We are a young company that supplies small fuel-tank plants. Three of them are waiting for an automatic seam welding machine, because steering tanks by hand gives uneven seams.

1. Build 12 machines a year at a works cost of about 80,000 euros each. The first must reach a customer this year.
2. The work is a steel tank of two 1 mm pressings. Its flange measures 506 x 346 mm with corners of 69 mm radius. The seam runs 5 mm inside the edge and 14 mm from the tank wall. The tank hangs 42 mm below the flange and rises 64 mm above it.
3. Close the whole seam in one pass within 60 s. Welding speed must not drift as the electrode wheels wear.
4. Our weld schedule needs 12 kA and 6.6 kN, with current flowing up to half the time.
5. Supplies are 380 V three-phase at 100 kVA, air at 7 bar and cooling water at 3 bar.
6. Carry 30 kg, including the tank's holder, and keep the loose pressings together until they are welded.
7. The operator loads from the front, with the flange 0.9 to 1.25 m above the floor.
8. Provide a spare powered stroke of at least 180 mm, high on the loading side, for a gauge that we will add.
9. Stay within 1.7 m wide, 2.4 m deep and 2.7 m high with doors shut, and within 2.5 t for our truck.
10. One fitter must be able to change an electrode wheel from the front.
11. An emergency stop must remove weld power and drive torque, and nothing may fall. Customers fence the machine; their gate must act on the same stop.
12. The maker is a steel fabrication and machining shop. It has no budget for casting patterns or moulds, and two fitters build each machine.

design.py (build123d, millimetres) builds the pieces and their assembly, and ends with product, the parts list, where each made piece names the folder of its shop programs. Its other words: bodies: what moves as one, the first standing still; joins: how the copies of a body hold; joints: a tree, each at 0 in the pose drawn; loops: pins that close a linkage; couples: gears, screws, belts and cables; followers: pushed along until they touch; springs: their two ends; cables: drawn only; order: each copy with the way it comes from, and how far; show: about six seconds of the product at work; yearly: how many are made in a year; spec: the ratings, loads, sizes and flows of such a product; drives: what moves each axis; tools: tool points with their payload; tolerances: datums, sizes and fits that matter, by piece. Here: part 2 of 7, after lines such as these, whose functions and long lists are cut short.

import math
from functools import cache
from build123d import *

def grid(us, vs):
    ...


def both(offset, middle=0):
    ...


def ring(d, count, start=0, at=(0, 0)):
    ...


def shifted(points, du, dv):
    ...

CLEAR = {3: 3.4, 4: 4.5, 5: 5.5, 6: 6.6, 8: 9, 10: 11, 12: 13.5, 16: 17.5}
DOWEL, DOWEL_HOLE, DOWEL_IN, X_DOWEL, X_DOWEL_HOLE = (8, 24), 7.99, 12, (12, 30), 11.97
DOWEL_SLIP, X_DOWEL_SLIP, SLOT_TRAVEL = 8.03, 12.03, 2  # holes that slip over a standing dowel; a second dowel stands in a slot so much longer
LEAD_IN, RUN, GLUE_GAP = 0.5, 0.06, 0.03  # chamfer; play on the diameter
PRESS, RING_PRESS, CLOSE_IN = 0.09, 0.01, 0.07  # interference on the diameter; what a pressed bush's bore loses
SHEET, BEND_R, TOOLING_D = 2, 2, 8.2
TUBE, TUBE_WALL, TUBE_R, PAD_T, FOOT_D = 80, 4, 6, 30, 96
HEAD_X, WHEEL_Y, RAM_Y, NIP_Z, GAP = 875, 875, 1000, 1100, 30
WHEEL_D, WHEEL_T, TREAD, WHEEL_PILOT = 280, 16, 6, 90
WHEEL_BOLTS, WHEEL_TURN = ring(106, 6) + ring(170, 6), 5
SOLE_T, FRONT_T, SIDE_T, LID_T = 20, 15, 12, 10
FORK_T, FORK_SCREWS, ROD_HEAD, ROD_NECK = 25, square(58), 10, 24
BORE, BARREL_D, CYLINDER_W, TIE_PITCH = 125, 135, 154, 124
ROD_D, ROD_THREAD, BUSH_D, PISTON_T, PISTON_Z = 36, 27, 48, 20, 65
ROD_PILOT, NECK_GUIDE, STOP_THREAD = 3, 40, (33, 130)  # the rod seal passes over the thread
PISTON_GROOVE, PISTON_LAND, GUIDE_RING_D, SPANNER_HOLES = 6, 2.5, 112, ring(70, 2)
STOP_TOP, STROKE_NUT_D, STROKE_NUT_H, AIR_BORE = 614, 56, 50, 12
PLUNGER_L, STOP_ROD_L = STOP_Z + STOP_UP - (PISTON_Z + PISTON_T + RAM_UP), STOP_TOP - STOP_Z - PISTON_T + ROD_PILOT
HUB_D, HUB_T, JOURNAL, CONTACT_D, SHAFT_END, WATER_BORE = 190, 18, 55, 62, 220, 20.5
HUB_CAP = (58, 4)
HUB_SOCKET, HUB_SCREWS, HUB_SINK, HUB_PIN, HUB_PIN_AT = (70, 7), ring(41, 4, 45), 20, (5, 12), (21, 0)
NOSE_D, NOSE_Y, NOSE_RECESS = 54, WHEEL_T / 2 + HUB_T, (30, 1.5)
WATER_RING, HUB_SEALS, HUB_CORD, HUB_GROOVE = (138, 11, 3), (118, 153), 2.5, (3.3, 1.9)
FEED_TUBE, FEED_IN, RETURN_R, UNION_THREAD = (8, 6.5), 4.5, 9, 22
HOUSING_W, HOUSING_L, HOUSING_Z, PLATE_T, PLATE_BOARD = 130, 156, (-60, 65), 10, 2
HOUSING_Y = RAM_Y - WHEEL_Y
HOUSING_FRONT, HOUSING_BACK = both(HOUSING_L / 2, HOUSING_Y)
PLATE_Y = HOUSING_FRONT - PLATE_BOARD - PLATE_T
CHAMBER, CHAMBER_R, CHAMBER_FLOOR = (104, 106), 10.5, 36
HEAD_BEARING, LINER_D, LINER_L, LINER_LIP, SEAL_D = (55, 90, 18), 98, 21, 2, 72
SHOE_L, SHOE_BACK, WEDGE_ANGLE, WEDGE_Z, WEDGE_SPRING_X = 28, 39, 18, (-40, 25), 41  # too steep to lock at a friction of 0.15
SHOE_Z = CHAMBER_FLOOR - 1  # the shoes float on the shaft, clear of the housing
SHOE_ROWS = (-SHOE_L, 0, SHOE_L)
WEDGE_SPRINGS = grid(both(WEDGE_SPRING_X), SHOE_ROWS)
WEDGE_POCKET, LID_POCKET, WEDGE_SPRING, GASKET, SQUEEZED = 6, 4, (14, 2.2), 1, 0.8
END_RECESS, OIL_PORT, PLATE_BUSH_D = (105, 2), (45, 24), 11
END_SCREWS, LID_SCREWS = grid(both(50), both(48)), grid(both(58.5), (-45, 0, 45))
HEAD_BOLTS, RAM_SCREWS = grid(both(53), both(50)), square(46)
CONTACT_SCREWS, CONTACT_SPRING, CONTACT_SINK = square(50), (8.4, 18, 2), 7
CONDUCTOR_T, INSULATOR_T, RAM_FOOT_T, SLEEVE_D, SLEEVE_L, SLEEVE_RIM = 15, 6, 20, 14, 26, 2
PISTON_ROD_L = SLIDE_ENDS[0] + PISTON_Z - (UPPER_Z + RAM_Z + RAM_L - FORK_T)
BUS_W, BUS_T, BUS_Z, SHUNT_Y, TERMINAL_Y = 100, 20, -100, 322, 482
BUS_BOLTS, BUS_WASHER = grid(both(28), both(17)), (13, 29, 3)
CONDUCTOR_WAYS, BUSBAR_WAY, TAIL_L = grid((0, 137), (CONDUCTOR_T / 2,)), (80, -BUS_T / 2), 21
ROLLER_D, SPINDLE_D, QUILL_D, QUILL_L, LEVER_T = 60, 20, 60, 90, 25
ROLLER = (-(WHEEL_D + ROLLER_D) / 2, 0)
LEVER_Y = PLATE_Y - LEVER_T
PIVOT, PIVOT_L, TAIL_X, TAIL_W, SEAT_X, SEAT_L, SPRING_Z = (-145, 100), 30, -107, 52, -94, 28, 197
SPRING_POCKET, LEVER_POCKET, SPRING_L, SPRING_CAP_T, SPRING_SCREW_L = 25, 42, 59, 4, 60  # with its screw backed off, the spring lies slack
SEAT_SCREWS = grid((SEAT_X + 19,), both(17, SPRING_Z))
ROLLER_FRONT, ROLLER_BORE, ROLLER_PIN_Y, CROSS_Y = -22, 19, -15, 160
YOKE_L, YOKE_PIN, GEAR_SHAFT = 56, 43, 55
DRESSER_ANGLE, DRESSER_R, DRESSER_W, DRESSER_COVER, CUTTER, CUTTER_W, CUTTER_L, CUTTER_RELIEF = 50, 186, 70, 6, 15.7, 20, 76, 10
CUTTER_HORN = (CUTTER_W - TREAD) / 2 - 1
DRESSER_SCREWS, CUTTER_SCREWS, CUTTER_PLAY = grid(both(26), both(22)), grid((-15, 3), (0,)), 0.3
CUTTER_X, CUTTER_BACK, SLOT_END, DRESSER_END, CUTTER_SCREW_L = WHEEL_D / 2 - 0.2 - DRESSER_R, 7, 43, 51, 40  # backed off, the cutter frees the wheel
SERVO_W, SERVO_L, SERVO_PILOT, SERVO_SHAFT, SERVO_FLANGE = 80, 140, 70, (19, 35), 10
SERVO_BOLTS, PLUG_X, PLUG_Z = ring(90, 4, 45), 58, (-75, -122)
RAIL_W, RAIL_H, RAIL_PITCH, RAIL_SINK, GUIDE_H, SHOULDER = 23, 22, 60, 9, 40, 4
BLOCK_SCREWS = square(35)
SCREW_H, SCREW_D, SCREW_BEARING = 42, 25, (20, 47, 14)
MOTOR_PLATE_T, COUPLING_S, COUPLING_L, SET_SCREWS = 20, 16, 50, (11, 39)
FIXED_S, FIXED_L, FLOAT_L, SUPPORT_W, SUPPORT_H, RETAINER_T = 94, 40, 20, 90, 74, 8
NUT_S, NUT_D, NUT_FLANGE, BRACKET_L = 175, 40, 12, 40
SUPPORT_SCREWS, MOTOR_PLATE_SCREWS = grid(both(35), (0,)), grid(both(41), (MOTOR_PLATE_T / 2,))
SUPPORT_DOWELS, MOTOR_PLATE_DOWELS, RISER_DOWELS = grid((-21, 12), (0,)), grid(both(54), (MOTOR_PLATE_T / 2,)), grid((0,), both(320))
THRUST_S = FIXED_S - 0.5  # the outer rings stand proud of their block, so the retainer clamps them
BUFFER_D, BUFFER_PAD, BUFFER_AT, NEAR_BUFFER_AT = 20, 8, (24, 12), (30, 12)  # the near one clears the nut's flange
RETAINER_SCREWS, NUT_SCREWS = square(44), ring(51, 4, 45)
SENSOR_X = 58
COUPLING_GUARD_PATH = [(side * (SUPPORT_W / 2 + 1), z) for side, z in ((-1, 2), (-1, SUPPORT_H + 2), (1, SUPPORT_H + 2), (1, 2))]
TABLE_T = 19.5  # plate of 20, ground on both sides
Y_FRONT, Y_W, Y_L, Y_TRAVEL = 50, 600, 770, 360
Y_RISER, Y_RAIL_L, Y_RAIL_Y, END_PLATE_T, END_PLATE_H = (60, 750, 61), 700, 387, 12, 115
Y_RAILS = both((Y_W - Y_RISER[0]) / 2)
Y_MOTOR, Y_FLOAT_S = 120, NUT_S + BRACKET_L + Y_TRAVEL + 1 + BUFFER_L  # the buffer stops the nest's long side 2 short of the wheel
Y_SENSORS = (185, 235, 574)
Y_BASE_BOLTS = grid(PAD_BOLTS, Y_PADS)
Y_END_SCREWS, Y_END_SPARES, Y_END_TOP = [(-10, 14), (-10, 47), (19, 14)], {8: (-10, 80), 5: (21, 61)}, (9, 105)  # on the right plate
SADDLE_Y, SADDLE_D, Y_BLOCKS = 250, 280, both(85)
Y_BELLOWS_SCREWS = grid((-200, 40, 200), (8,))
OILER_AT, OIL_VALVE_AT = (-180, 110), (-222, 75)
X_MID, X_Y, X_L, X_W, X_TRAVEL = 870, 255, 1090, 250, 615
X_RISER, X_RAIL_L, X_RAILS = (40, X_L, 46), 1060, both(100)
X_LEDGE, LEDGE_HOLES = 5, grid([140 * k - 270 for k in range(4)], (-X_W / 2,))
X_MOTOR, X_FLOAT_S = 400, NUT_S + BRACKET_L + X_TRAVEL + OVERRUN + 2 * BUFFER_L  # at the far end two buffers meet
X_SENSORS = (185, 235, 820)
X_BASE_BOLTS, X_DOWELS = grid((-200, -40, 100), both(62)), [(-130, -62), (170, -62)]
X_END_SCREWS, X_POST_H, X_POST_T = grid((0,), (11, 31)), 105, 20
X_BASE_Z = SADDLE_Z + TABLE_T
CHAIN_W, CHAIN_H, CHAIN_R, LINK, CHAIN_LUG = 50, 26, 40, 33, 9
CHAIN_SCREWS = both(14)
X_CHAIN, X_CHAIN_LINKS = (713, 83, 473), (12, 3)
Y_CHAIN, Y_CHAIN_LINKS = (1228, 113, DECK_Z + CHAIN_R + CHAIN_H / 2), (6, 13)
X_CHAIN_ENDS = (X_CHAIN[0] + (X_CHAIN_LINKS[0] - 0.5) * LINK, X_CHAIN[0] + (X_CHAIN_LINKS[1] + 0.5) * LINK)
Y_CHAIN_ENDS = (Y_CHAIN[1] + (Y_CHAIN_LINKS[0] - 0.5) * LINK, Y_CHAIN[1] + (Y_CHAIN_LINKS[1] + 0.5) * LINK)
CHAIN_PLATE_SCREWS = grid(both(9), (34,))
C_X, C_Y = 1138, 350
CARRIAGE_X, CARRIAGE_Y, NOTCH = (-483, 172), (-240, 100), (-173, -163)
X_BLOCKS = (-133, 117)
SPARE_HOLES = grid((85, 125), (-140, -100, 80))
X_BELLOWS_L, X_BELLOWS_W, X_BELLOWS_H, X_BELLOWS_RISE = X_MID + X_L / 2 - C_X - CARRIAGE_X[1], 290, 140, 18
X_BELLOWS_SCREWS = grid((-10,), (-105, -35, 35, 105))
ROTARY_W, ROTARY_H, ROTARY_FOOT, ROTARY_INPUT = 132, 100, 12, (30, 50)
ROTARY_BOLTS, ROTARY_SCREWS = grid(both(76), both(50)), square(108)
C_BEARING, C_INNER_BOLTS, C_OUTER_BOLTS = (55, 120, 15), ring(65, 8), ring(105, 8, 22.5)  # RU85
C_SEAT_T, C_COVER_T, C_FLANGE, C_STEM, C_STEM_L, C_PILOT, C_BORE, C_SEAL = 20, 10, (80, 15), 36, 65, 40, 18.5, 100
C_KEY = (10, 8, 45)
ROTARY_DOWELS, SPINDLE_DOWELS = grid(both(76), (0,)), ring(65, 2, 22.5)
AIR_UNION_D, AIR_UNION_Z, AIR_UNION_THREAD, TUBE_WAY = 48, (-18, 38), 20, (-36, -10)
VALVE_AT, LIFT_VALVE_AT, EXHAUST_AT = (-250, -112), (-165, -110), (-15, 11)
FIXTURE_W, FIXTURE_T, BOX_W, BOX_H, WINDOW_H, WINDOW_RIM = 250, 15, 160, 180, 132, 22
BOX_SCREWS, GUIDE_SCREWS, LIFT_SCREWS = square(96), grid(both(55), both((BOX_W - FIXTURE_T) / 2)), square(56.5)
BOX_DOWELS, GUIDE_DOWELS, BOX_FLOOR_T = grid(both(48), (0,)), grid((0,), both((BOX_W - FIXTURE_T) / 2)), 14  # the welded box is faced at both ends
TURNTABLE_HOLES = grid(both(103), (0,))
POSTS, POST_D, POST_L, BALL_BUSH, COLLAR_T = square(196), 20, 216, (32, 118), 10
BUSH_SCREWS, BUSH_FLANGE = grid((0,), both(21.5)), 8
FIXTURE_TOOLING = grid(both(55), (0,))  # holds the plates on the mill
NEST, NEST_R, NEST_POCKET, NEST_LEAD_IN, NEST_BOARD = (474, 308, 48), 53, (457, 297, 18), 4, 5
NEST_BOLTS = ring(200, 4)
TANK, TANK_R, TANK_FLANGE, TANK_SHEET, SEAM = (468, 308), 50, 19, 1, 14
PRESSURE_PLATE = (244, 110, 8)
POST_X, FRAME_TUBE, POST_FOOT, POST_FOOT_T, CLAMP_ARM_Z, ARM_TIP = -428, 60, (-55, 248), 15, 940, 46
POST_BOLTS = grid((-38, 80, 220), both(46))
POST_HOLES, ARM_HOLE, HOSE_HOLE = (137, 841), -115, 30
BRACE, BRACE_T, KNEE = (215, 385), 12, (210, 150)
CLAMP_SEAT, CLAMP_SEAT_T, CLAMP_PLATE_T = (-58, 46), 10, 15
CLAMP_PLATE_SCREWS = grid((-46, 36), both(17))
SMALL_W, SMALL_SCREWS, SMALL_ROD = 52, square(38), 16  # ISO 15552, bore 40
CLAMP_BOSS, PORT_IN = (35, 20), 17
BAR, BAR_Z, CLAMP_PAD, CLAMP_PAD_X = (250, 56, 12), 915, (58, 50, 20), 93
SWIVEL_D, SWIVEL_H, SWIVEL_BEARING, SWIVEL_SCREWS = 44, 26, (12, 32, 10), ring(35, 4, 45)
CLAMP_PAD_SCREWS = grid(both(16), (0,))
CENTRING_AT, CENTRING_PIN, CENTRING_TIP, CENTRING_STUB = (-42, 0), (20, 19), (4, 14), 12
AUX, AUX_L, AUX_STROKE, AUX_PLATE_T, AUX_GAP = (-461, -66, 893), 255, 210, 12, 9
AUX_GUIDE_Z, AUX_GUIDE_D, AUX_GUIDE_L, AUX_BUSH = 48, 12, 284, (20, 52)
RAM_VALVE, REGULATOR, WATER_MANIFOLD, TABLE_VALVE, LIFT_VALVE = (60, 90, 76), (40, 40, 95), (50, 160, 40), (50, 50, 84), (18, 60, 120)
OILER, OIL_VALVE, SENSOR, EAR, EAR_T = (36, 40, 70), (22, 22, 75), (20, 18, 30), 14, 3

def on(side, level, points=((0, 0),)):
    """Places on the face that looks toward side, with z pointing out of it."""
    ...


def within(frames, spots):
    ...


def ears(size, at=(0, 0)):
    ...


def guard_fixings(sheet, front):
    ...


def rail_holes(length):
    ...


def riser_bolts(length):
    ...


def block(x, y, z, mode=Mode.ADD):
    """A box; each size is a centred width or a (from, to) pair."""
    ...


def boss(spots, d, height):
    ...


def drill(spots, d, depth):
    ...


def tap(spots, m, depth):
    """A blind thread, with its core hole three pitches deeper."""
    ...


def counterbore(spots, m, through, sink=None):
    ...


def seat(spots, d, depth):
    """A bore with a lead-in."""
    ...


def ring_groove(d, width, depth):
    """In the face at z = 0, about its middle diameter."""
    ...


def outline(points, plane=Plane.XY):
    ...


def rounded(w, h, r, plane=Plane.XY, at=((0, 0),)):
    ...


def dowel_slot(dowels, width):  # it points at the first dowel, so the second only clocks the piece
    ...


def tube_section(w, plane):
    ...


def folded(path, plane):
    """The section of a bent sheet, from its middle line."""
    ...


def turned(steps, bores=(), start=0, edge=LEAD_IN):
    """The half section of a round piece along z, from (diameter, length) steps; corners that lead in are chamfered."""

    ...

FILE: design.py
@cache
def make_piston():
    d, pilot = BORE - 0.5, (ROD_D + RUN / 2, ROD_PILOT)
    steps = [(d, PISTON_LAND), (GUIDE_RING_D, PISTON_GROOVE), (d, PISTON_T - 2 * (PISTON_LAND + PISTON_GROOVE)), (BORE - 8.4, PISTON_GROOVE), (d, PISTON_LAND)]
    with BuildPart() as piston:
        revolve(turned(steps, [pilot, (ROD_THREAD, PISTON_T - 2 * ROD_PILOT), pilot]), Axis.Z)
        drill(on("+Z", PISTON_T, SPANNER_HOLES), 7, 6)
    return piston.part


def make_piston_rod():
    steps = [(ROD_D, ROD_HEAD), (ROD_NECK, FORK_T + 1 - ROD_HEAD), (ROD_D, PISTON_ROD_L + ROD_PILOT - FORK_T - 1), (ROD_NECK, 4), (ROD_THREAD, PISTON_T - ROD_PILOT - 4)]
    with BuildPart() as rod:
        revolve(turned(steps, start=-PISTON_ROD_L), Axis.Z)
        drill(on("+X", ROD_NECK / 2, [(0, (ROD_HEAD + FORK_T) / 2 - PISTON_ROD_L)]), 7, ROD_NECK)  # for a tommy bar
    return rod.part


def make_stop_plunger():
    with BuildPart() as plunger:
        revolve(turned([(26, 8), (ROD_D, PLUNGER_L + ROD_PILOT - 8), (ROD_NECK, 4), (ROD_THREAD, 30)], AIR_BORE, start=-PLUNGER_L), Axis.Z)
        drill(on("+X", ROD_D / 2, [(0, 4.5 - PLUNGER_L)]) + on("+Y", ROD_D / 2, [(0, 4.5 - PLUNGER_L)]), 5, ROD_D)  # the air gets out even when the tip is in the bush
    return plunger.part


def make_stop_rod():
    with BuildPart() as rod:
        steps = [(ROD_D, STOP_ROD_L - STOP_THREAD[1] - 5), (STOP_THREAD[0] - 3, 5), STOP_THREAD]
        revolve(turned(steps, [(ROD_THREAD, 24), (25, 6), (AIR_BORE, STOP_ROD_L - 50), (14.5, 5), (16, 15)]), Axis.Z)
    return rod.part


@cache
def make_stroke_nut():
    with BuildPart() as nut:
        revolve(turned([(STROKE_NUT_D, STROKE_NUT_H)], STOP_THREAD[0], edge=1), Axis.Z)  # M33 x 2
        drill(on("+X", STROKE_NUT_D / 2, [(0, STROKE_NUT_H / 2)]) + on("-X", -STROKE_NUT_D / 2, [(0, STROKE_NUT_H / 2)]), 7, 5)  # for a pin spanner
    return nut.part


# Wheel heads


@cache
def make_wheel():
    r, face, flank = WHEEL_D / 2, WHEEL_T / 2, (WHEEL_T - TREAD) / 2
    half = [(WHEEL_PILOT / 2, face - 1), (WHEEL_PILOT / 2 + 1, face), (r - flank, face), (r, TREAD / 2)]
    with BuildPart() as wheel:
        revolve(outline(half + [(x, -z) for x, z in half[::-1]], Plane.XZ), Axis.Z)
        counterbore(on("+Z", face, WHEEL_BOLTS), 8, WHEEL_T, 8)
    return wheel.part


def hub_section():
    return turned([HUB_SOCKET, (HUB_D, HUB_T), (WHEEL_PILOT - RUN, WHEEL_T)], start=-HUB_T - HUB_SOCKET[1])


def hub_mouths():
    return on("+Y", HUB_D / 2, [(0, -HUB_T / 2)]) + on("-Y", -HUB_D / 2, [(0, -HUB_T / 2)])


@cache
def make_wheel_hub():
    """Water comes up the middle, runs out to a ring that the wheel covers, round it both ways, and back beside the feed tube."""
    back, floor = -HUB_T - HUB_SOCKET[1], WHEEL_T - HUB_CAP[1]
    feed, drain = hub_mouths()
    with BuildPart() as hub:
        revolve(hub_section(), Axis.Z)
        seat(on("-Z", back), NOSE_D, HUB_SOCKET[1])
        drill(on("+Z", WHEEL_T), HUB_CAP[0] + 1, HUB_CAP[1])
        tap(on("+Z", floor), 5, 8)
        counterbore(on("+Z", floor, HUB_SCREWS), 8, floor + HUB_T, HUB_SINK)
        drill(on("-Z", -HUB_T, [HUB_PIN_AT]), HUB_PIN[0] - RING_PRESS, HUB_PIN[1] / 2 + 1)
        drill(on("+Z", 0, WHEEL_BOLTS), 8, HUB_T)
        ring_groove(*WATER_RING)
        for bore in HUB_SEALS:
            ring_groove(bore + HUB_CORD, *HUB_GROOVE)
        drill(on("-Z", -HUB_T), FEED_TUBE[0] + 0.2, HUB_T / 2 + 4)
        drill(on("-Z", -HUB_T, [(0, -RETURN_R)]), 7.5, HUB_T / 2 + 4)
        drill(on("+Z", 0, ring(WATER_RING[0], 2, 90)), 7.5, HUB_T / 2 + 4)
        for mouth, depth in ((feed, HUB_D / 2 - 1), (drain, HUB_D / 2 - RETURN_R - 1)):
            drill([mouth], 10.5, depth)
            with Locations(mouth * Pos(0, 0, -depth)):
                Cone(0, 5.25, 3.15, align=(Align.CENTER, Align.CENTER, Align.MAX), mode=Mode.SUBTRACT)
        drill([feed, drain], 12, 13)  # M12 x 1.5, plugged
    return hub.part


@cache
def make_hub_cap():
    with BuildPart() as cap:
        boss(on("+Z", 0), *HUB_CAP)
        drill(on("-Z", 0), CLEAR[6], HUB_CAP[1])
    return cap.part


@cache
def make_wheel_shaft():
    shoulder = HOUSING_FRONT + LINER_LIP + HEAD_BEARING[2]
    contact, journal, nose = 2 * (HOUSING_Y - shoulder), (JOURNAL + RING_PRESS, HEAD_BEARING[2] + 1), NOSE_D - RUN / 2
    steps = [(nose, shoulder - journal[1] - NOSE_Y), journal, (CONTACT_D - RUN, contact), journal, (nose, SHAFT_END - shoulder - contact - journal[1])]
    bores = [NOSE_RECESS, (WATER_BORE, SHAFT_END - NOSE_Y - NOSE_RECESS[1] - 16), (UNION_THREAD, 16)]  # M22 x 1.5
    with BuildPart() as shaft:
        revolve(turned(steps, bores, start=NOSE_Y, edge=0.3), Axis.Z)
        tap(on("-Z", NOSE_Y, HUB_SCREWS), 8, 18)
        drill(on("-Z", NOSE_Y, [HUB_PIN_AT]), HUB_PIN[0] - RING_PRESS, HUB_PIN[1] / 2 + 1)
    return shaft.part


@cache
def make_head_housing():
    ends = on("-Y", -HOUSING_L / 2) + on("+Y", HOUSING_L / 2)
    with BuildPart() as housing:
        block(HOUSING_W, HOUSING_L, HOUSING_Z)
        block(CHAMBER[0], len(SHOE_ROWS) * SHOE_L, (HOUSING_Z[0], CHAMBER_FLOOR), Mode.SUBTRACT)
        wells = rounded(2 * CHAMBER_R + 2, CHAMBER[1], CHAMBER_R, Plane.XY.offset(HOUSING_Z[0]), grid(both(CHAMBER[0] / 2 - CHAMBER_R - 1), (0,)))
        extrude(wells, CHAMBER_FLOOR - HOUSING_Z[0], mode=Mode.SUBTRACT)
        drill(ends, *END_RECESS)
        seat(within(ends, [Pos(0, 0, -END_RECESS[1])]), LINER_D, LINER_L - END_RECESS[1])
        drill(ends, CONTACT_D + 4, HOUSING_L / 2)
        tap(on("-Y", -HOUSING_L / 2, END_SCREWS) + on("+Y", HOUSING_L / 2, END_SCREWS), 8, 17)
        tap(on("-Z", HOUSING_Z[0], LID_SCREWS), 5, 12)
        tap(on("+Z", HOUSING_Z[1], HEAD_BOLTS), 10, 20)
        tap(on("+Z", HOUSING_Z[1], CONTACT_SCREWS), 8, 22)
        drill(on("+X", HOUSING_W / 2, [OIL_PORT]), 12, 12)  # M12 x 1.5, fills the upper head and drains the lower
        drill(on("+X", HOUSING_W / 2, [OIL_PORT]), 10.5, 24)
    return housing.part


@cache
def make_head_lid():
    with BuildPart() as lid:
        block(HOUSING_W, HOUSING_L - 4, (-LID_T, 0))
        drill(on("+Z", 0, LID_SCREWS), CLEAR[5], LID_T)
        drill(on("+Z", 0, WEDGE_SPRINGS), WEDGE_SPRING[0] + 0.5, LID_POCKET)
        drill(on("+Z", 0), 18, LID_T)  # M18 x 1.5, drains the upper head and fills the lower
    return lid.part


@cache
def make_lid_gasket():
    with BuildPart() as gasket:
        block(HOUSING_W, HOUSING_L - 4, (0, GASKET))
        extrude(rounded(*CHAMBER, CHAMBER_R), GASKET, mode=Mode.SUBTRACT)
        drill(on("+Z", GASKET, LID_SCREWS), CLEAR[5], GASKET)
    return gasket.part


def wedge_line(z):
    return (SHOE_BACK + z * math.tan(math.radians(WEDGE_ANGLE)), z)


@cache
def make_contact_shoe():
    with BuildPart() as shoe:
        section = [(4, -SHOE_Z), wedge_line(-SHOE_Z), wedge_line(SHOE_Z), (4, SHOE_Z)]
        extrude(outline(section, Plane.XZ), SHOE_L / 2 - 0.05, both=True)
        drill(on("-Y", -SHOE_L / 2), CONTACT_D, SHOE_L)
    return shoe.part


@cache
def make_wedge():
    with BuildPart() as wedge:
        section = [*map(wedge_line, WEDGE_Z), (CHAMBER[0] / 2, WEDGE_Z[1]), (CHAMBER[0] / 2, WEDGE_Z[0])]
        extrude(outline(section, Plane.XZ), SHOE_L / 2 - 0.05, both=True)
        drill(on("-Z", WEDGE_Z[0], [(WEDGE_SPRING_X, 0)]), WEDGE_SPRING[0] + 0.5, WEDGE_POCKET)
    return wedge.part


@cache
def make_spring(d, wire, length):
    with BuildPart() as spring:
        boss(on("+Z", 0), d, length)
        drill(on("+Z", length), d - 2 * wire, length)
    return spring.part


@cache
def make_bearing_liner():  # keeps the weld current out of the balls; the end plate shuts it in
    with BuildPart() as liner:
        revolve(turned([(LINER_D - RUN / 2, LINER_L)], [(HEAD_BEARING[1] - 8, LINER_LIP), (HEAD_BEARING[1] - RING_PRESS, LINER_L - LINER_LIP)]), Axis.Z)
    return liner.part


def dresser_point(u, v):
    place = Vector(DRESSER_R + u, v).rotate(Axis.Z, DRESSER_ANGLE)
    return (place.X, place.Y)


@cache
def make_head_plate():
    w, half = HOUSING_W / 2, DRESSER_W / 2
    right = [(w, HOUSING_Z[0]), (110, 60), dresser_point(-half, -half), dresser_point(half, -half), dresser_point(half, half), (45, 115)]
    left = [(SEAT_X + SEAT_L, 115), (SEAT_X + SEAT_L, SPRING_Z + 28), (SEAT_X - 4, SPRING_Z + 28), (PIVOT[0] - 20, 112), (PIVOT[0] - 20, 82), (-w, HOUSING_Z[0])]
    face = -PLATE_T / 2
    with BuildPart() as plate:
        extrude(outline(right + left, Plane.XZ), PLATE_T / 2, both=True)
        seat(on("-Y", face) + on("+Y", -face), SEAL_D, PLATE_T)
        drill(on("-Y", face, END_SCREWS), PLATE_BUSH_D, PLATE_T)
        drill(on("-Y", face, [PIVOT]), 12, PLATE_T)
        drill(on("-Y", face, SEAT_SCREWS + [dresser_point(*p) for p in DRESSER_SCREWS]), 6, PLATE_T)
    return plate.part


@cache
def make_plate_insulator():  # keeps the weld current out of the knurl drive and the cutter
    with BuildPart() as board:
        extrude(rounded(HOUSING_W, -2 * HOUSING_Z[0], 6), PLATE_BOARD)
        drill(on("-Z", 0), CONTACT_D, PLATE_BOARD)
        drill(on("-Z", 0, END_SCREWS), CLEAR[8], PLATE_BOARD)
    return board.part


@cache
def make_seal_plate():
    with BuildPart() as plate:
        extrude(rounded(HOUSING_W - 4, -2 * HOUSING_Z[0], 6), PLATE_T)
        seat(on("+Z", PLATE_T), SEAL_D, PLATE_T)
        drill(on("+Z", PLATE_T, END_SCREWS), CLEAR[8], PLATE_T)
    return plate.part


def way_mouths(width, ways):
    return on("-X", -width / 2, ways) + on("+X", width / 2, ways)


def water_ways(width, ways):
    """Across a copper bar, with M10 x 1 at both ends."""
    drill(on("+X", width / 2, ways), 9, width)
    drill(way_mouths(width, ways), 10, 10)


@cache
def make_conductor():  # its own four screws press it on the housing, metal to metal
    with BuildPart() as bar:
        block(HOUSING_W, (2 - HOUSING_L / 2, SHUNT_Y - HOUSING_Y + 35), (0, CONDUCTOR_T))
        drill(on("-Z", 0, HEAD_BOLTS), CLEAR[10], CONDUCTOR_T)
        drill(on("-Z", 0, CONTACT_SCREWS), CLEAR[8], CONDUCTOR_T)
        drill(on("+Z", CONDUCTOR_T, CONTACT_SCREWS), CONTACT_SPRING[1] + 1, CONTACT_SINK)
        drill(on("-Z", 0, shifted(BUS_BOLTS, 0, SHUNT_Y - HOUSING_Y)), CLEAR[12], CONDUCTOR_T)
        water_ways(HOUSING_W, CONDUCTOR_WAYS)
    return bar.part


@cache
def make_busbar():
    with BuildPart() as bar:
        block(BUS_W, (-35, TERMINAL_Y - SHUNT_Y + 35), (-BUS_T, 0))
        drill(on("+Z", 0, BUS_BOLTS + shifted(BUS_BOLTS, 0, TERMINAL_Y - SHUNT_Y)), CLEAR[12], BUS_T)
        water_ways(BUS_W, [BUSBAR_WAY])
    return bar.part


@cache
def make_head_insulator():
    with BuildPart() as board:
        extrude(rounded(HOUSING_W + 12, HOUSING_L - 4, 5), INSULATOR_T)
        drill(on("-Z", 0, HEAD_BOLTS), SLEEVE_D, INSULATOR_T)
    return board.part


@cache
def make_bolt_sleeve(m, hole, length, rim):
    with BuildPart() as sleeve:
        revolve(turned([(hole - RUN, length - 1), (rim, SLEEVE_RIM)], m + 0.3, start=1 - length, edge=0.3), Axis.Z)
    return sleeve.part


@cache
def make_lever():
    x, top = ROLLER[0], SPRING_Z + 35
    with BuildPart() as lever:
        extrude(outline([(x - 22, 20), (x + 28, 10), (TAIL_X, SPRING_Z - 27), (TAIL_X, top), (TAIL_X - TAIL_W, top), (TAIL_X - TAIL_W, SPRING_Z - 20)], Plane.XZ), LEVER_T / 2, both=True)
        boss(on("+Y", -LEVER_T / 2, [ROLLER]), QUILL_D + 20, LEVER_T)
        seat(on("-Y", -LEVER_T / 2, [ROLLER]) + on("+Y", LEVER_T / 2, [ROLLER]), QUILL_D, LEVER_T)
        drill(on("-Y", -LEVER_T / 2, [PIVOT]), 16, LEVER_T)
        drill(on("+X", TAIL_X, [(0, SPRING_Z)]), 20.5, LEVER_POCKET)
        drill(on("+X", TAIL_X, [(0, SPRING_Z)]), 12, TAIL_W)  # its screw follows the wheel's wear, and frees the wheel for a change
    return lever.part


@cache
def make_spring_cap():
    with BuildPart() as cap:
        revolve(turned([(20, SPRING_CAP_T), (9.5, 8)], start=-SPRING_CAP_T), Axis.Z)
    return cap.part


@cache
def make_pivot_washer():
    with BuildPart() as washer:
        revolve(turned([(28, PIVOT_L - LEVER_T - 0.2)], 16.2), Axis.Z)
    return washer.part


@cache
def make_spring_seat():
    with BuildPart() as seat_block:
        block((0, SEAT_L), LEVER_T, 50)
        drill(on("-X", 0), 20.5, SPRING_POCKET)
        drill(on("-Y", -LEVER_T / 2, shifted(SEAT_SCREWS, -SEAT_X, -SPRING_Z)), CLEAR[6], LEVER_T)
    return seat_block.part


@cache
def make_roller_quill():
    d, width = SCREW_BEARING[1] - RING_PRESS, SCREW_BEARING[2]
    with BuildPart() as quill:
        revolve(turned([(QUILL_D - GLUE_GAP, LEVER_T), (QUILL_D + 6, QUILL_L - LEVER_T)], [(d, width), (round(d) - 6, QUILL_L - 2 * width), (d, width)]), Axis.Z)
    return quill.part


@cache
def make_roller_spindle():
    collar, yoke = LEVER_Y + QUILL_L, CROSS_Y - YOKE_L
    with BuildPart() as spindle:
        revolve(turned([(ROLLER_BORE - RUN, LEVER_Y + 1 - ROLLER_FRONT), (SPINDLE_D + RING_PRESS, QUILL_L - 1), (26, yoke - collar), (SPINDLE_D, 25)], start=ROLLER_FRONT), Axis.Z)
        drill(on("+X", SPINDLE_D, [(0, ROLLER_PIN_Y), (0, CROSS_Y - YOKE_PIN)]), 6, 2 * SPINDLE_D)
    return spindle.part


@cache
def make_knurl_roller():
    with BuildPart() as roller:
        revolve(turned([(40, -WHEEL_T / 2 - ROLLER_FRONT), (ROLLER_D, WHEEL_T), (28, LEVER_Y - WHEEL_T / 2)], ROLLER_BORE, start=ROLLER_FRONT), Axis.Z)
        drill(on("+X", 20, [(0, ROLLER_PIN_Y)]), 6, 40)
    return roller.part


@cache
def make_dresser_block():
    with BuildPart() as holder:
        block((-DRESSER_W / 2, DRESSER_END), (-CUTTER_W / 2, PLATE_Y), DRESSER_W)
        slot = rounded(2 * DRESSER_W, CUTTER + CUTTER_PLAY, 5.5, Plane.XZ, [(SLOT_END - DRESSER_W, 0)])
        extrude(slot, CUTTER_W / 2 + CUTTER_PLAY, both=True, mode=Mode.SUBTRACT)
        drill(on("+Y", PLATE_Y, DRESSER_SCREWS), CLEAR[6], PLATE_Y + CUTTER_W / 2)
        drill(on("+Z", DRESSER_W / 2, CUTTER_SCREWS), 6, DRESSER_W)
        drill(on("+X", DRESSER_END), 6, DRESSER_W / 2)  # the feed screw, which also backs the cutter
    return holder.part


@cache
def make_dresser_cover():
    with BuildPart() as cover:
        extrude(rounded(DRESSER_W / 2 + DRESSER_END, DRESSER_W, 2, at=[(DRESSER_END / 2 - DRESSER_W / 4, 0)]), DRESSER_COVER)
        drill(on("-Z", 0, DRESSER_SCREWS), CLEAR[6], DRESSER_COVER)
    return cover.part


@cache
def make_cutter():
    """A form tool, ground from bar of 20 x 16: its notch shaves the tread and both flanks, so the tread keeps its width."""
    heel = CUTTER * math.tan(math.radians(CUTTER_RELIEF))
    half = [(0, TREAD / 2), (-CUTTER_HORN, TREAD / 2 + CUTTER_HORN), (-CUTTER_HORN, CUTTER_W / 2), (CUTTER_L, CUTTER_W / 2)]
    with BuildPart() as cutter:
        rake_face = outline(half + [(x, -y) for x, y in half[::-1]], Plane.XY.offset(CUTTER / 2))
        extrude(rake_face, math.hypot(heel, CUTTER), dir=(heel, 0, -CUTTER))
        block((CUTTER_L, 2 * CUTTER_L), CUTTER_W, CUTTER, Mode.SUBTRACT)
    return cutter.part


# X and Y stages


def screw_drive_dowels(float_s):
    return MOTOR_PLATE_DOWELS + shifted(SUPPORT_DOWELS, 0, FIXED_S + FIXED_L / 2) + shifted(SUPPORT_DOWELS, 0, float_s + FLOAT_L / 2)


def screw_drive_holes(frame, float_s, sensors):
    """In a base plate: the fixings of motor plate, bearing blocks and switches."""
    counterbore(within([frame], on("-Z", 0, MOTOR_PLATE_SCREWS)), 8, TABLE_T)
    drill(within([frame], on("-Z", 0, screw_drive_dowels(float_s))), DOWEL_HOLE, TABLE_T)
    for s in (FIXED_S + FIXED_L / 2, float_s + FLOAT_L / 2):
        drill(within([frame], on("-Z", 0, shifted(SUPPORT_SCREWS, 0, s))), 8, TABLE_T)
    tap(within([frame], on("+Z", TABLE_T, [p for s in sensors for p in ears(SENSOR, (SENSOR_X, s))])), 4, 9)


def make_y_base():
    with BuildPart() as base:
        block(Y_W, (0, Y_L), (0, TABLE_T))
        counterbore(on("+Z", TABLE_T, Y_BASE_BOLTS), 10, TABLE_T)
        counterbore(on("-Z", 0, shifted(grid(Y_RAILS, riser_bolts(Y_RISER[1])), 0, Y_RAIL_Y)), 8, TABLE_T)
        drill(on("-Z", 0, [p for x in Y_RAILS for p in shifted(RISER_DOWELS, x, Y_RAIL_Y)]), DOWEL_HOLE, TABLE_T)
        screw_drive_holes(Pos(0, Y_MOTOR), Y_FLOAT_S, Y_SENSORS)
        tap(on("+Z", TABLE_T, ears(OILER, OILER_AT) + ears(OIL_VALVE, OIL_VALVE_AT)), 4, 9)
    return base.part


def make_x_base():
    with BuildPart() as base:
        block(X_L, X_W + 2 * X_LEDGE, (0, TABLE_T))
        tap(on("+Z", TABLE_T, LEDGE_HOLES), 4, 8)
        counterbore(on("+Z", TABLE_T, X_BASE_BOLTS), 10, TABLE_T)
        drill(on("+Z", TABLE_T, X_DOWELS[:1]), X_DOWEL_SLIP, TABLE_T)
        extrude(dowel_slot(X_DOWELS, X_DOWEL_SLIP), TABLE_T, mode=Mode.SUBTRACT)
        drill(on("+Z", TABLE_T, grid([s for _, s in RISER_DOWELS], X_RAILS)), DOWEL_HOLE, TABLE_T)
        counterbore(on("-Z", 0, grid(riser_bolts(X_L), X_RAILS)), 8, TABLE_T)
        screw_drive_holes(Pos(X_MOTOR, 0) * Rot(0, 0, 90), X_FLOAT_S, X_SENSORS)
        extrude(rounded(190, 36, 8, at=[(X_L / 2, 0)]), TABLE_T, mode=Mode.SUBTRACT)  # for the motor's plugs
        drill(on("+Z", TABLE_T, [(X_MOTOR + 30, 65)]), 24, TABLE_T)  # for the sensors' lead
        counterbore(on("+Z", TABLE_T, shifted(grid(CHAIN_SCREWS, (0,)), Y_CHAIN[0] - X_MID, Y_CHAIN_ENDS[0] - X_Y)), 5, TABLE_T)
    return base.part


def make_riser(size, rail_length, end_screws):
    w, length, h = size
    with BuildPart() as riser:
        block(w, length, (0, h))
        block((RAIL_W / 2, w / 2), length, (h, h + SHOULDER))  # the rail's datum
        tap(on("+Z", h, rail_holes(rail_length)), 6, 14)
        tap(on("-Z", 0, grid((0,), riser_bolts(length))), 8, 17)
        drill(on("-Z", 0, RISER_DOWELS), DOWEL_HOLE, DOWEL_IN + 1)
        tap(on("-Y", -length / 2, end_screws) + on("+Y", length / 2, end_screws), 8, 16)
    return riser.part


def make_y_end_plate(left=False):
    with BuildPart() as plate:
        block(Y_RISER[0], (0, END_PLATE_T), (0, END_PLATE_H))
        counterbore(on("-Y", 0, Y_END_SCREWS), 8, END_PLATE_T, 8)
        counterbore(on("-Y", 0, [Y_END_TOP]), 5, END_PLATE_T)
        for m, at in Y_END_SPARES.items():
            counterbore(on("-Y", 0, [at]), m, END_PLATE_T, m)
        if left:
            mirror(about=Plane.YZ, mode=Mode.REPLACE)
    return plate.part


def make_x_end_post():
    with BuildPart() as plate:
        block((-X_POST_T, 0), X_RISER[0], (0, X_POST_H))
        counterbore(on("-X", -X_POST_T, X_END_SCREWS), 8, X_POST_T, 8)
    return plate.part


def hood(x=0, inset=0, low=0):
    """The X bellows seen from its end, from the X base's top."""
    w, h = X_BELLOWS_W / 2 - inset, X_BELLOWS_H - inset
    with BuildSketch(Plane.YZ.offset(x)) as sketch:
        with BuildLine():
            Polyline((-w, h - X_BELLOWS_RISE), (-w, low), (w, low), (w, h - X_BELLOWS_RISE))
            ThreePointArc((w, h - X_BELLOWS_RISE), (0, h), (-w, h - X_BELLOWS_RISE))
        make_face()
    return sketch.sketch


def make_x_end_plate():
    with BuildPart() as plate:
        extrude(hood(), END_PLATE_T)
        for y in X_RAILS:
            counterbore(on("+X", END_PLATE_T, shifted(X_END_SCREWS, y, 0)), 8, END_PLATE_T, 8)
        counterbore(on("+X", END_PLATE_T, grid(X_RAILS, (X_BELLOWS_H - 18,))), 5, END_PLATE_T)
    return plate.part


@cache
def make_motor_plate():
    with BuildPart() as plate:
        block(SERVO_W + 48, (0, MOTOR_PLATE_T), (0, SCREW_H + SERVO_W / 2))
        seat(on("-Y", 0, [(0, SCREW_H)]), SERVO_PILOT, MOTOR_PLATE_T)
        drill(on("-Y", 0, shifted(SERVO_BOLTS, 0, SCREW_H)), 6, MOTOR_PLATE_T)
        tap(on("-Z", 0, MOTOR_PLATE_SCREWS), 8, 17)
        drill(on("-Z", 0, MOTOR_PLATE_DOWELS), DOWEL_HOLE, DOWEL_IN + 1)
    return plate.part

@cache
def make_fixed_block():
    with BuildPart() as support:
        block(SUPPORT_W, FIXED_L, (0, SUPPORT_H))
        seat(on("-Y", -FIXED_L / 2, [(0, SCREW_H)]), SCREW_BEARING[1], 2 * SCREW_BEARING[2] + THRUST_S - FIXED_S)
        drill(on("-Y", -FIXED_L / 2, [(0, SCREW_H)]), SCREW_BEARING[1] - 6, FIXED_L)
        tap(on("-Y", -FIXED_L / 2, shifted(RETAINER_SCREWS, 0, SCREW_H)), 5, 11)
        tap(on("+Y", FIXED_L / 2, [NEAR_BUFFER_AT]), 5, 11)
        tap(guard_fixings(0, -FIXED_L / 2), 4, 8)
        counterbore(on("+Z", SUPPORT_H, SUPPORT_SCREWS), 8, SUPPORT_H, 20)
        drill(on("-Z", 0, SUPPORT_DOWELS), DOWEL_HOLE, DOWEL_IN + 1)
    return support.part


@cache
def make_coupling_guard():
    with BuildPart() as guard:
        extrude(folded(COUPLING_GUARD_PATH, Plane.XZ.offset(-MOTOR_PLATE_T - 1)), FIXED_S + 13 - MOTOR_PLATE_T, dir=(0, 1, 0))
        drill(guard_fixings(SHEET, FIXED_S), CLEAR[4], SHEET)
    return guard.part


@cache
def make_float_block():
    with BuildPart() as support:
        block(SUPPORT_W, FLOAT_L, (0, SUPPORT_H))
        seat(on("-Y", -FLOAT_L / 2, [(0, SCREW_H)]), SCREW_BEARING[1], (FLOAT_L + SCREW_BEARING[2]) / 2 + 0.4)
        drill(on("-Y", -FLOAT_L / 2, [(0, SCREW_H)]), SCREW_BEARING[1] - 6, FLOAT_L)
        tap(on("-Y", -FLOAT_L / 2, [BUFFER_AT]), 5, 11)
        counterbore(on("+Z", SUPPORT_H, SUPPORT_SCREWS), 8, SUPPORT_H, 20)
        drill(on("-Z", 0, SUPPORT_DOWELS), DOWEL_HOLE, DOWEL_IN + 1)
    return support.part


@cache
def make_bearing_retainer():
    with BuildPart() as plate:
        extrude(rounded(60, 60, 5), RETAINER_T)
        drill(on("-Z", 0), SCREW_BEARING[1] - 6, RETAINER_T)
        drill(on("-Z", 0, RETAINER_SCREWS), CLEAR[5], RETAINER_T)
    return plate.part


def make_nut_bracket(riser, buffers=()):
    top = riser[2] + GUIDE_H - SCREW_H
    with BuildPart() as bracket:
        block(SUPPORT_W, BRACKET_L, (4 - SCREW_H, top))
        seat(on("-Y", -BRACKET_L / 2), NUT_D, BRACKET_L)
        tap(on("-Y", -BRACKET_L / 2, NUT_SCREWS), 6, 16)
        tap(on("+Z", top, SUPPORT_SCREWS), 8, 17)
        drill(on("+Z", top), DOWEL_SLIP, DOWEL_IN + 1)
        for at in buffers:
            tap(on("+Y", BRACKET_L / 2, shifted([at], 0, -SCREW_H)), 5, 11)
    return bracket.part


def make_saddle():
    bracket = (0, Y_FRONT + Y_MOTOR + NUT_S + BRACKET_L / 2 - SADDLE_Y)
    with BuildPart() as saddle:
        block(Y_W, SADDLE_D, (0, TABLE_T))
        for centre in grid(Y_RAILS, Y_BLOCKS):
            counterbore(on("+Z", TABLE_T, shifted(BLOCK_SCREWS, *centre)), 6, TABLE_T)
        counterbore(on("+Z", TABLE_T, shifted(SUPPORT_SCREWS, *bracket)), 8, TABLE_T)
        drill(on("+Z", TABLE_T, shifted(X_BASE_BOLTS, X_MID - HEAD_X, X_Y - SADDLE_Y)), 10, TABLE_T)
        drill(on("+Z", TABLE_T, shifted(X_DOWELS, X_MID - HEAD_X, X_Y - SADDLE_Y)), X_DOWEL_HOLE, TABLE_T)
        drill(on("+Z", TABLE_T, [bracket]), DOWEL_HOLE, TABLE_T)
        tap(on("+Z", TABLE_T, shifted(Y_BELLOWS_SCREWS, 0, -SADDLE_D / 2)), 5, 12)
        tap(on("+Z", TABLE_T, shifted(CHAIN_PLATE_SCREWS, X_CHAIN_ENDS[1] - HEAD_X, X_CHAIN[1] - SADDLE_Y)), 5, 12)
    return saddle.part


def make_carriage():
    bracket = (X_MID + X_MOTOR - NUT_S - BRACKET_L / 2 - C_X, X_Y - C_Y)
    with BuildPart() as carriage:
        block(CARRIAGE_X, CARRIAGE_Y, (-TABLE_T, 0))
        extrude(rounded(400, 200, 15, at=[(NOTCH[0] - 200, NOTCH[1] - 100)]), -TABLE_T, mode=Mode.SUBTRACT)
        for centre in shifted(grid(X_BLOCKS, X_RAILS), 0, X_Y - C_Y):
            counterbore(on("+Z", 0, shifted(BLOCK_SCREWS, *centre)), 6, TABLE_T)
        counterbore(on("+Z", 0, shifted([(v, u) for u, v in SUPPORT_SCREWS], *bracket)), 8, TABLE_T)
        drill(on("+Z", 0, [bracket]), DOWEL_HOLE, TABLE_T)
        drill(on("+Z", 0, ROTARY_DOWELS[:1]), DOWEL_SLIP, DOWEL_IN + 1)
        extrude(dowel_slot(ROTARY_DOWELS, DOWEL_SLIP), -DOWEL_IN - 1, mode=Mode.SUBTRACT)
        drill(on("+Z", 0), AIR_UNION_D + 4, TABLE_T)
        drill(on("+Z", 0, ROTARY_BOLTS), 8, TABLE_T)
        drill(on("+Z", 0, shifted(POST_BOLTS, POST_X, 0) + SPARE_HOLES), 10, TABLE_T)
        tap(on("+Z", 0, shifted(X_BELLOWS_SCREWS, CARRIAGE_X[1], X_Y - C_Y)), 5, 12)
        tap(on("+Z", 0, shifted(CHAIN_PLATE_SCREWS, X_CHAIN_ENDS[0] - C_X, X_CHAIN[1] - C_Y)), 5, 12)
        tap(on("+Z", 0, ears(TABLE_VALVE, VALVE_AT) + ears(LIFT_VALVE, LIFT_VALVE_AT)), 4, 9)
    return carriage.part


def make_chain_plate(tapped=False):
    with BuildPart() as plate:
        block(LINK, (-CHAIN_W / 2, 41), (0, LID_T))
        counterbore(on("+Z", LID_T, CHAIN_PLATE_SCREWS), 5, LID_T)
        drill(on("+Z", LID_T, grid((0,), CHAIN_SCREWS)), 5 if tapped else CLEAR[5], LID_T)
    return plate.part


def make_chain_hanger():
    height = X_BASE_Z - (Y_CHAIN[2] + CHAIN_R + CHAIN_H / 2 + CHAIN_LUG)
    with BuildPart() as hanger:
        block(CHAIN_W, 30, (-height, 0))
        drill(on("+Z", 0, grid(CHAIN_SCREWS, (0,))), CLEAR[5], height)
    return hanger.part


# Rotary unit, lift and nest


def make_bearing_seat():
    with BuildPart() as plate:
        block(ROTARY_W, ROTARY_W, (0, C_SEAT_T))
        seat(on("+Z", C_SEAT_T), C_BEARING[1], C_BEARING[2])
        drill(on("+Z", C_SEAT_T), 90, C_SEAT_T)
        drill(on("+Z", C_SEAT_T, C_OUTER_BOLTS), CLEAR[5], C_SEAT_T)
        drill(on("+Z", C_SEAT_T, ROTARY_SCREWS), CLEAR[6], C_SEAT_T)
    return plate.part


def make_seal_cover():
    with BuildPart() as cover:
        block(ROTARY_W, ROTARY_W, (0, C_COVER_T))
        seat(on("+Z", C_COVER_T), C_SEAL, C_COVER_T)
        counterbore(on("+Z", C_COVER_T, ROTARY_SCREWS), 6, C_COVER_T, 6)
    return cover.part


def make_rotary_spindle():
    steps = [(C_STEM - RUN, C_STEM_L - C_BEARING[2]), (C_BEARING[0], C_BEARING[2]), C_FLANGE, (C_PILOT - RUN, 8)]
    with BuildPart() as spindle:
        bores = [(AIR_UNION_THREAD, 13), (C_BORE, sum(length for _, length in steps) - 13)]  # M20 x 1.5
        revolve(turned(steps, bores, start=-C_STEM_L), Axis.Z)
        drill(on("+Z", C_FLANGE[1], SPINDLE_DOWELS), DOWEL_HOLE, C_FLANGE[1])
        drill(on("+Z", C_FLANGE[1], C_INNER_BOLTS), CLEAR[5], C_FLANGE[1])
        with BuildSketch(Plane.YZ.offset(C_STEM / 2 - 5)):
            with Locations((0, 1 + C_KEY[2] / 2 - C_STEM_L)):
                SlotOverall(C_KEY[2], C_KEY[0], rotation=90)
        extrude(amount=6, mode=Mode.SUBTRACT)
    return spindle.part


def make_turntable():
    with BuildPart() as plate:
        extrude(rounded(FIXTURE_W, FIXTURE_W, 2), FIXTURE_T)
        seat(on("-Z", 0), C_PILOT, FIXTURE_T)
        counterbore(on("+Z", FIXTURE_T, C_INNER_BOLTS), 5, FIXTURE_T)
        drill(on("+Z", FIXTURE_T, BOX_SCREWS + TURNTABLE_HOLES), 8, FIXTURE_T)
        drill(on("+Z", FIXTURE_T, SPINDLE_DOWELS), DOWEL_HOLE, FIXTURE_T)
        drill(on("+Z", FIXTURE_T, BOX_DOWELS[:1]), DOWEL_SLIP, FIXTURE_T)
        extrude(dowel_slot(BOX_DOWELS, DOWEL_SLIP), FIXTURE_T, mode=Mode.SUBTRACT)
    return plate.part


def make_box_floor():
    with BuildPart() as plate:
        block(BOX_W - 2 * FIXTURE_T, BOX_W - 2 * FIXTURE_T, (0, BOX_FLOOR_T))
        drill(on("-Z", 0), 60, BOX_FLOOR_T)
        drill(on("-Z", 0, BOX_SCREWS), CLEAR[8], BOX_FLOOR_T)
        drill(on("-Z", 0, BOX_DOWELS), DOWEL_HOLE, BOX_FLOOR_T)
    return plate.part


@cache
def make_box_wall(front=True):
    width = BOX_W if front else BOX_W - 2 * FIXTURE_T
    with BuildPart() as wall:
        block(width, FIXTURE_T, (0, BOX_H))
        extrude(rounded(width - 2 * WINDOW_RIM, WINDOW_H, 12, Plane.XZ, [(0, FIXTURE_T + 2 + WINDOW_H / 2)]), FIXTURE_T, both=True, mode=Mode.SUBTRACT)
        if front:
            tap(on("+Z", BOX_H, [(x, 0) for x, _ in GUIDE_SCREWS[::2]]), 8, 17)
            drill(on("+Z", BOX_H), DOWEL_HOLE, DOWEL_IN + 1)
    return wall.part


def make_guide_plate():
    with BuildPart() as plate:
        extrude(rounded(FIXTURE_W, FIXTURE_W + 4, 6), TABLE_T)
        drill(on("+Z", TABLE_T), 30, TABLE_T)
        drill(on("+Z", TABLE_T, FIXTURE_TOOLING), TOOLING_D, TABLE_T)
        drill(on("+Z", TABLE_T, GUIDE_DOWELS[:1]), DOWEL_SLIP, TABLE_T)
        extrude(dowel_slot(GUIDE_DOWELS, DOWEL_SLIP), TABLE_T, mode=Mode.SUBTRACT)
        seat(on("+Z", TABLE_T, POSTS), BALL_BUSH[0], TABLE_T)
        for post in POSTS:
            drill(on("+Z", TABLE_T, shifted(BUSH_SCREWS, *post)), 5, TABLE_T)
        counterbore(on("+Z", TABLE_T, GUIDE_SCREWS + LIFT_SCREWS), 8, TABLE_T)
    return plate.part


@cache
def make_guide_rod(d, length, thread, ends=2):
    with BuildPart() as rod:
        revolve(turned([(d, length)], edge=1), Axis.Z)
        tap((on("+Z", length) + on("-Z", 0))[:ends], thread, 18)
    return rod.part


@cache
def make_stop_collar():
    with BuildPart() as collar:
        revolve(turned([(28, COLLAR_T)], CLEAR[8]), Axis.Z)
    return collar.part


def make_lift_plate():
    with BuildPart() as plate:
        extrude(rounded(FIXTURE_W, FIXTURE_W, 2), FIXTURE_T)
        counterbore(on("+Z", FIXTURE_T, POSTS), 8, FIXTURE_T)
        counterbore(on("+Z", FIXTURE_T), 10, FIXTURE_T, 10)
        drill(on("+Z", FIXTURE_T, NEST_BOLTS), SLEEVE_D, FIXTURE_T)
        drill(on("+Z", FIXTURE_T, FIXTURE_TOOLING), TOOLING_D, FIXTURE_T)
    return plate.part


def make_nest_insulator():
    with BuildPart() as board:
        extrude(rounded(FIXTURE_W, FIXTURE_W, 2), NEST_BOARD)
        drill(on("-Z", 0, NEST_BOLTS), SLEEVE_D, NEST_BOARD)
    return board.part


def make_nest():
    with BuildPart() as nest:
        extrude(rounded(*NEST[:2], NEST_R), NEST[2])
        extrude(rounded(*NEST_POCKET[:2], TANK_R - 6, Plane.XY.offset(NEST[2])), -NEST_POCKET[2], mode=Mode.SUBTRACT)
        chamfer(nest.faces().sort_by(Axis.Z)[-1].inner_wires()[0].edges(), NEST_LEAD_IN)
        drill(on("-Z", 0, NEST_BOLTS), 10, NEST[2])
        drill(on("-Z", 0, NEST_BOLTS), SLEEVE_D, SLEEVE_L - FIXTURE_T - NEST_BOARD)  # the insulating sleeves are its dowels
    return nest.part


def make_pressure_plate(thickness=PRESSURE_PLATE[2]):
    with BuildPart() as plate:
        extrude(rounded(*PRESSURE_PLATE[:2], 4), thickness)
    return plate.part


# Top clamp and auxiliary slide


def make_post_foot():
    with BuildPart() as foot:
        block(POST_FOOT, 2 * FRAME_TUBE, (0, POST_FOOT_T))
        drill(on("-Z", 0, POST_BOLTS), CLEAR[10], POST_FOOT_T)
    return foot.part


def make_clamp_post():
    with BuildPart() as post:
        extrude(tube_section(FRAME_TUBE, Plane.XY), CLAMP_ARM_Z - POST_FOOT_T)
        drill(on("-Y", -FRAME_TUBE / 2, [(0, z - POST_FOOT_T) for z in POST_HOLES]), HOSE_HOLE, TUBE_WALL)
    return post.part


def make_clamp_arm():
    start = POST_X - FRAME_TUBE / 2
    with BuildPart() as arm:
        extrude(tube_section(FRAME_TUBE, Plane.YZ.offset(start)), ARM_TIP - start)
        drill(on("-Y", -FRAME_TUBE / 2, [(ARM_HOLE, 0)]), HOSE_HOLE, TUBE_WALL)
        drill(on("-Z", -FRAME_TUBE / 2, [(POST_X, 0)]), SWIVEL_D + 2, TUBE_WALL)
        drill(on("+Z", FRAME_TUBE / 2), SWIVEL_D + 2, FRAME_TUBE)
        drill(on("-Z", -FRAME_TUBE / 2, [CENTRING_AT]), CENTRING_PIN[0] + 0.5, TUBE_WALL)
    return arm.part


@cache
def make_arm_cap():
    with BuildPart() as cap:
        extrude(rounded(FRAME_TUBE - 2, FRAME_TUBE - 2, TUBE_R), SHEET)
    return cap.part


def make_brace():
    w, h = BRACE
    with BuildPart() as brace:
        extrude(outline([(0, 0), (w, 0), (w, 10), (6, h), (0, h)], Plane.XZ), BRACE_T / 2, both=True)
        with BuildSketch(Plane.XZ) as window:
            Polygon((27, 38), (w - 48, 38), (27, h - 96), align=None)
            fillet(window.vertices(), 6)
        extrude(amount=BRACE_T, both=True, mode=Mode.SUBTRACT)
    return brace.part


def make_knee():
    with BuildPart() as knee:
        extrude(outline([(0, 0), (KNEE[0], 0), (KNEE[0], -8), (8, -KNEE[1]), (0, -KNEE[1])], Plane.XZ), BRACE_T / 2, both=True)
    return knee.part


def make_clamp_seat():
    with BuildPart() as pad:
        block(CLAMP_SEAT, FRAME_TUBE - 2, (0, CLAMP_SEAT_T))
        drill(on("-Z", 0), CLAMP_BOSS[0] + 3, CLAMP_SEAT_T)
        drill(on("-Z", 0, CLAMP_PLATE_SCREWS), 6, CLAMP_SEAT_T)
    return pad.part


def make_clamp_plate():
    with BuildPart() as plate:
        block(CLAMP_SEAT, FRAME_TUBE + 6, (0, CLAMP_PLATE_T))
        drill(on("-Z", 0), CLAMP_BOSS[0] + 0.5, CLAMP_PLATE_T)
        counterbore(on("-Z", 0, SMALL_SCREWS), 6, CLAMP_PLATE_T)
        counterbore(on("+Z", CLAMP_PLATE_T, CLAMP_PLATE_SCREWS), 6, CLAMP_PLATE_T)
    return plate.part


def make_swivel_hub():
    with BuildPart() as hub:
        revolve(turned([(SWIVEL_D, SWIVEL_H)], [(27, SWIVEL_H - SWIVEL_BEARING[2]), (SWIVEL_BEARING[1] + GLUE_GAP, SWIVEL_BEARING[2])]), Axis.Z)
        tap(on("-Z", 0, SWIVEL_SCREWS), 4, 8)
    return hub.part


def make_clamp_bar():
    with BuildPart() as bar:
        extrude(rounded(*BAR[:2], 3), BAR[2])
        counterbore(on("-Z", 0, SWIVEL_SCREWS), 4, BAR[2])
        drill(on("-Z", 0, [CENTRING_AT]), CENTRING_STUB, BAR[2])
        for x in both(CLAMP_PAD_X):
            drill(on("-Z", 0, shifted(CLAMP_PAD_SCREWS, x, 0)), 5, BAR[2])
    return bar.part


def make_centring_pin():  # enters the arm as the bar rises, turns it square and keeps it so
    (d, shank), (tip, cone) = CENTRING_PIN, CENTRING_TIP
    r, end = (CENTRING_STUB + 0.03) / 2, 1 - BAR[2]
    with BuildPart() as pin:
        revolve(outline([(0, end), (r - LEAD_IN, end), (r, end + LEAD_IN), (r, 0), (d / 2, 0), (d / 2, shank), (tip / 2, shank + cone), (0, shank + cone)], Plane.XZ), Axis.Z)
    return pin.part


@cache
def make_clamp_pad():
    with BuildPart() as pad:
        block(CLAMP_PAD[0], CLAMP_PAD[1], (0, CLAMP_PAD[2]))
        counterbore(on("-Z", 0, CLAMP_PAD_SCREWS), 5, CLAMP_PAD[2], 10)
    return pad.part


def make_aux_shelf():
    with BuildPart() as shelf:
        block((-AUX_PLATE_T, AUX_L - 4), (0, -FRAME_TUBE / 2 - AUX[1] - SMALL_W / 2), SMALL_W + 4)
    return shelf.part


def make_aux_lug():
    with BuildPart() as lug:
        block((-AUX_PLATE_T, 0), (-SMALL_W / 2 - 2, SMALL_W / 2), SMALL_W + 4)
        drill(on("+X", 0, SMALL_SCREWS), CLEAR[6], AUX_PLATE_T)
    return lug.part


def make_aux_front():
    with BuildPart() as plate:
        block((0, AUX_PLATE_T), SMALL_W + 2, (-SMALL_W / 2 - 1, AUX_GUIDE_Z + 19))
        drill(on("+X", AUX_PLATE_T), 22, AUX_PLATE_T)
        counterbore(on("+X", AUX_PLATE_T, SMALL_SCREWS), 6, AUX_PLATE_T)
        seat(on("-X", 0, [(0, AUX_GUIDE_Z)]), AUX_BUSH[0] - 2, AUX_PLATE_T)
    return plate.part


def make_aux_bush():
    with BuildPart() as bush:
        revolve(turned([(AUX_BUSH[0] - 2 + 0.05, AUX_PLATE_T), (AUX_BUSH[0], AUX_BUSH[1] - AUX_PLATE_T)], AUX_GUIDE_D + RUN), Axis.Z)
    return bush.part


def make_pusher():
    with BuildPart() as plate:
        block((0, FIXTURE_T), SMALL_W, (-16, AUX_GUIDE_Z + 16))
        counterbore(on("+X", FIXTURE_T), 8, FIXTURE_T)
        counterbore(on("+X", FIXTURE_T, [(0, AUX_GUIDE_Z)]), 6, FIXTURE_T)
    return plate.part
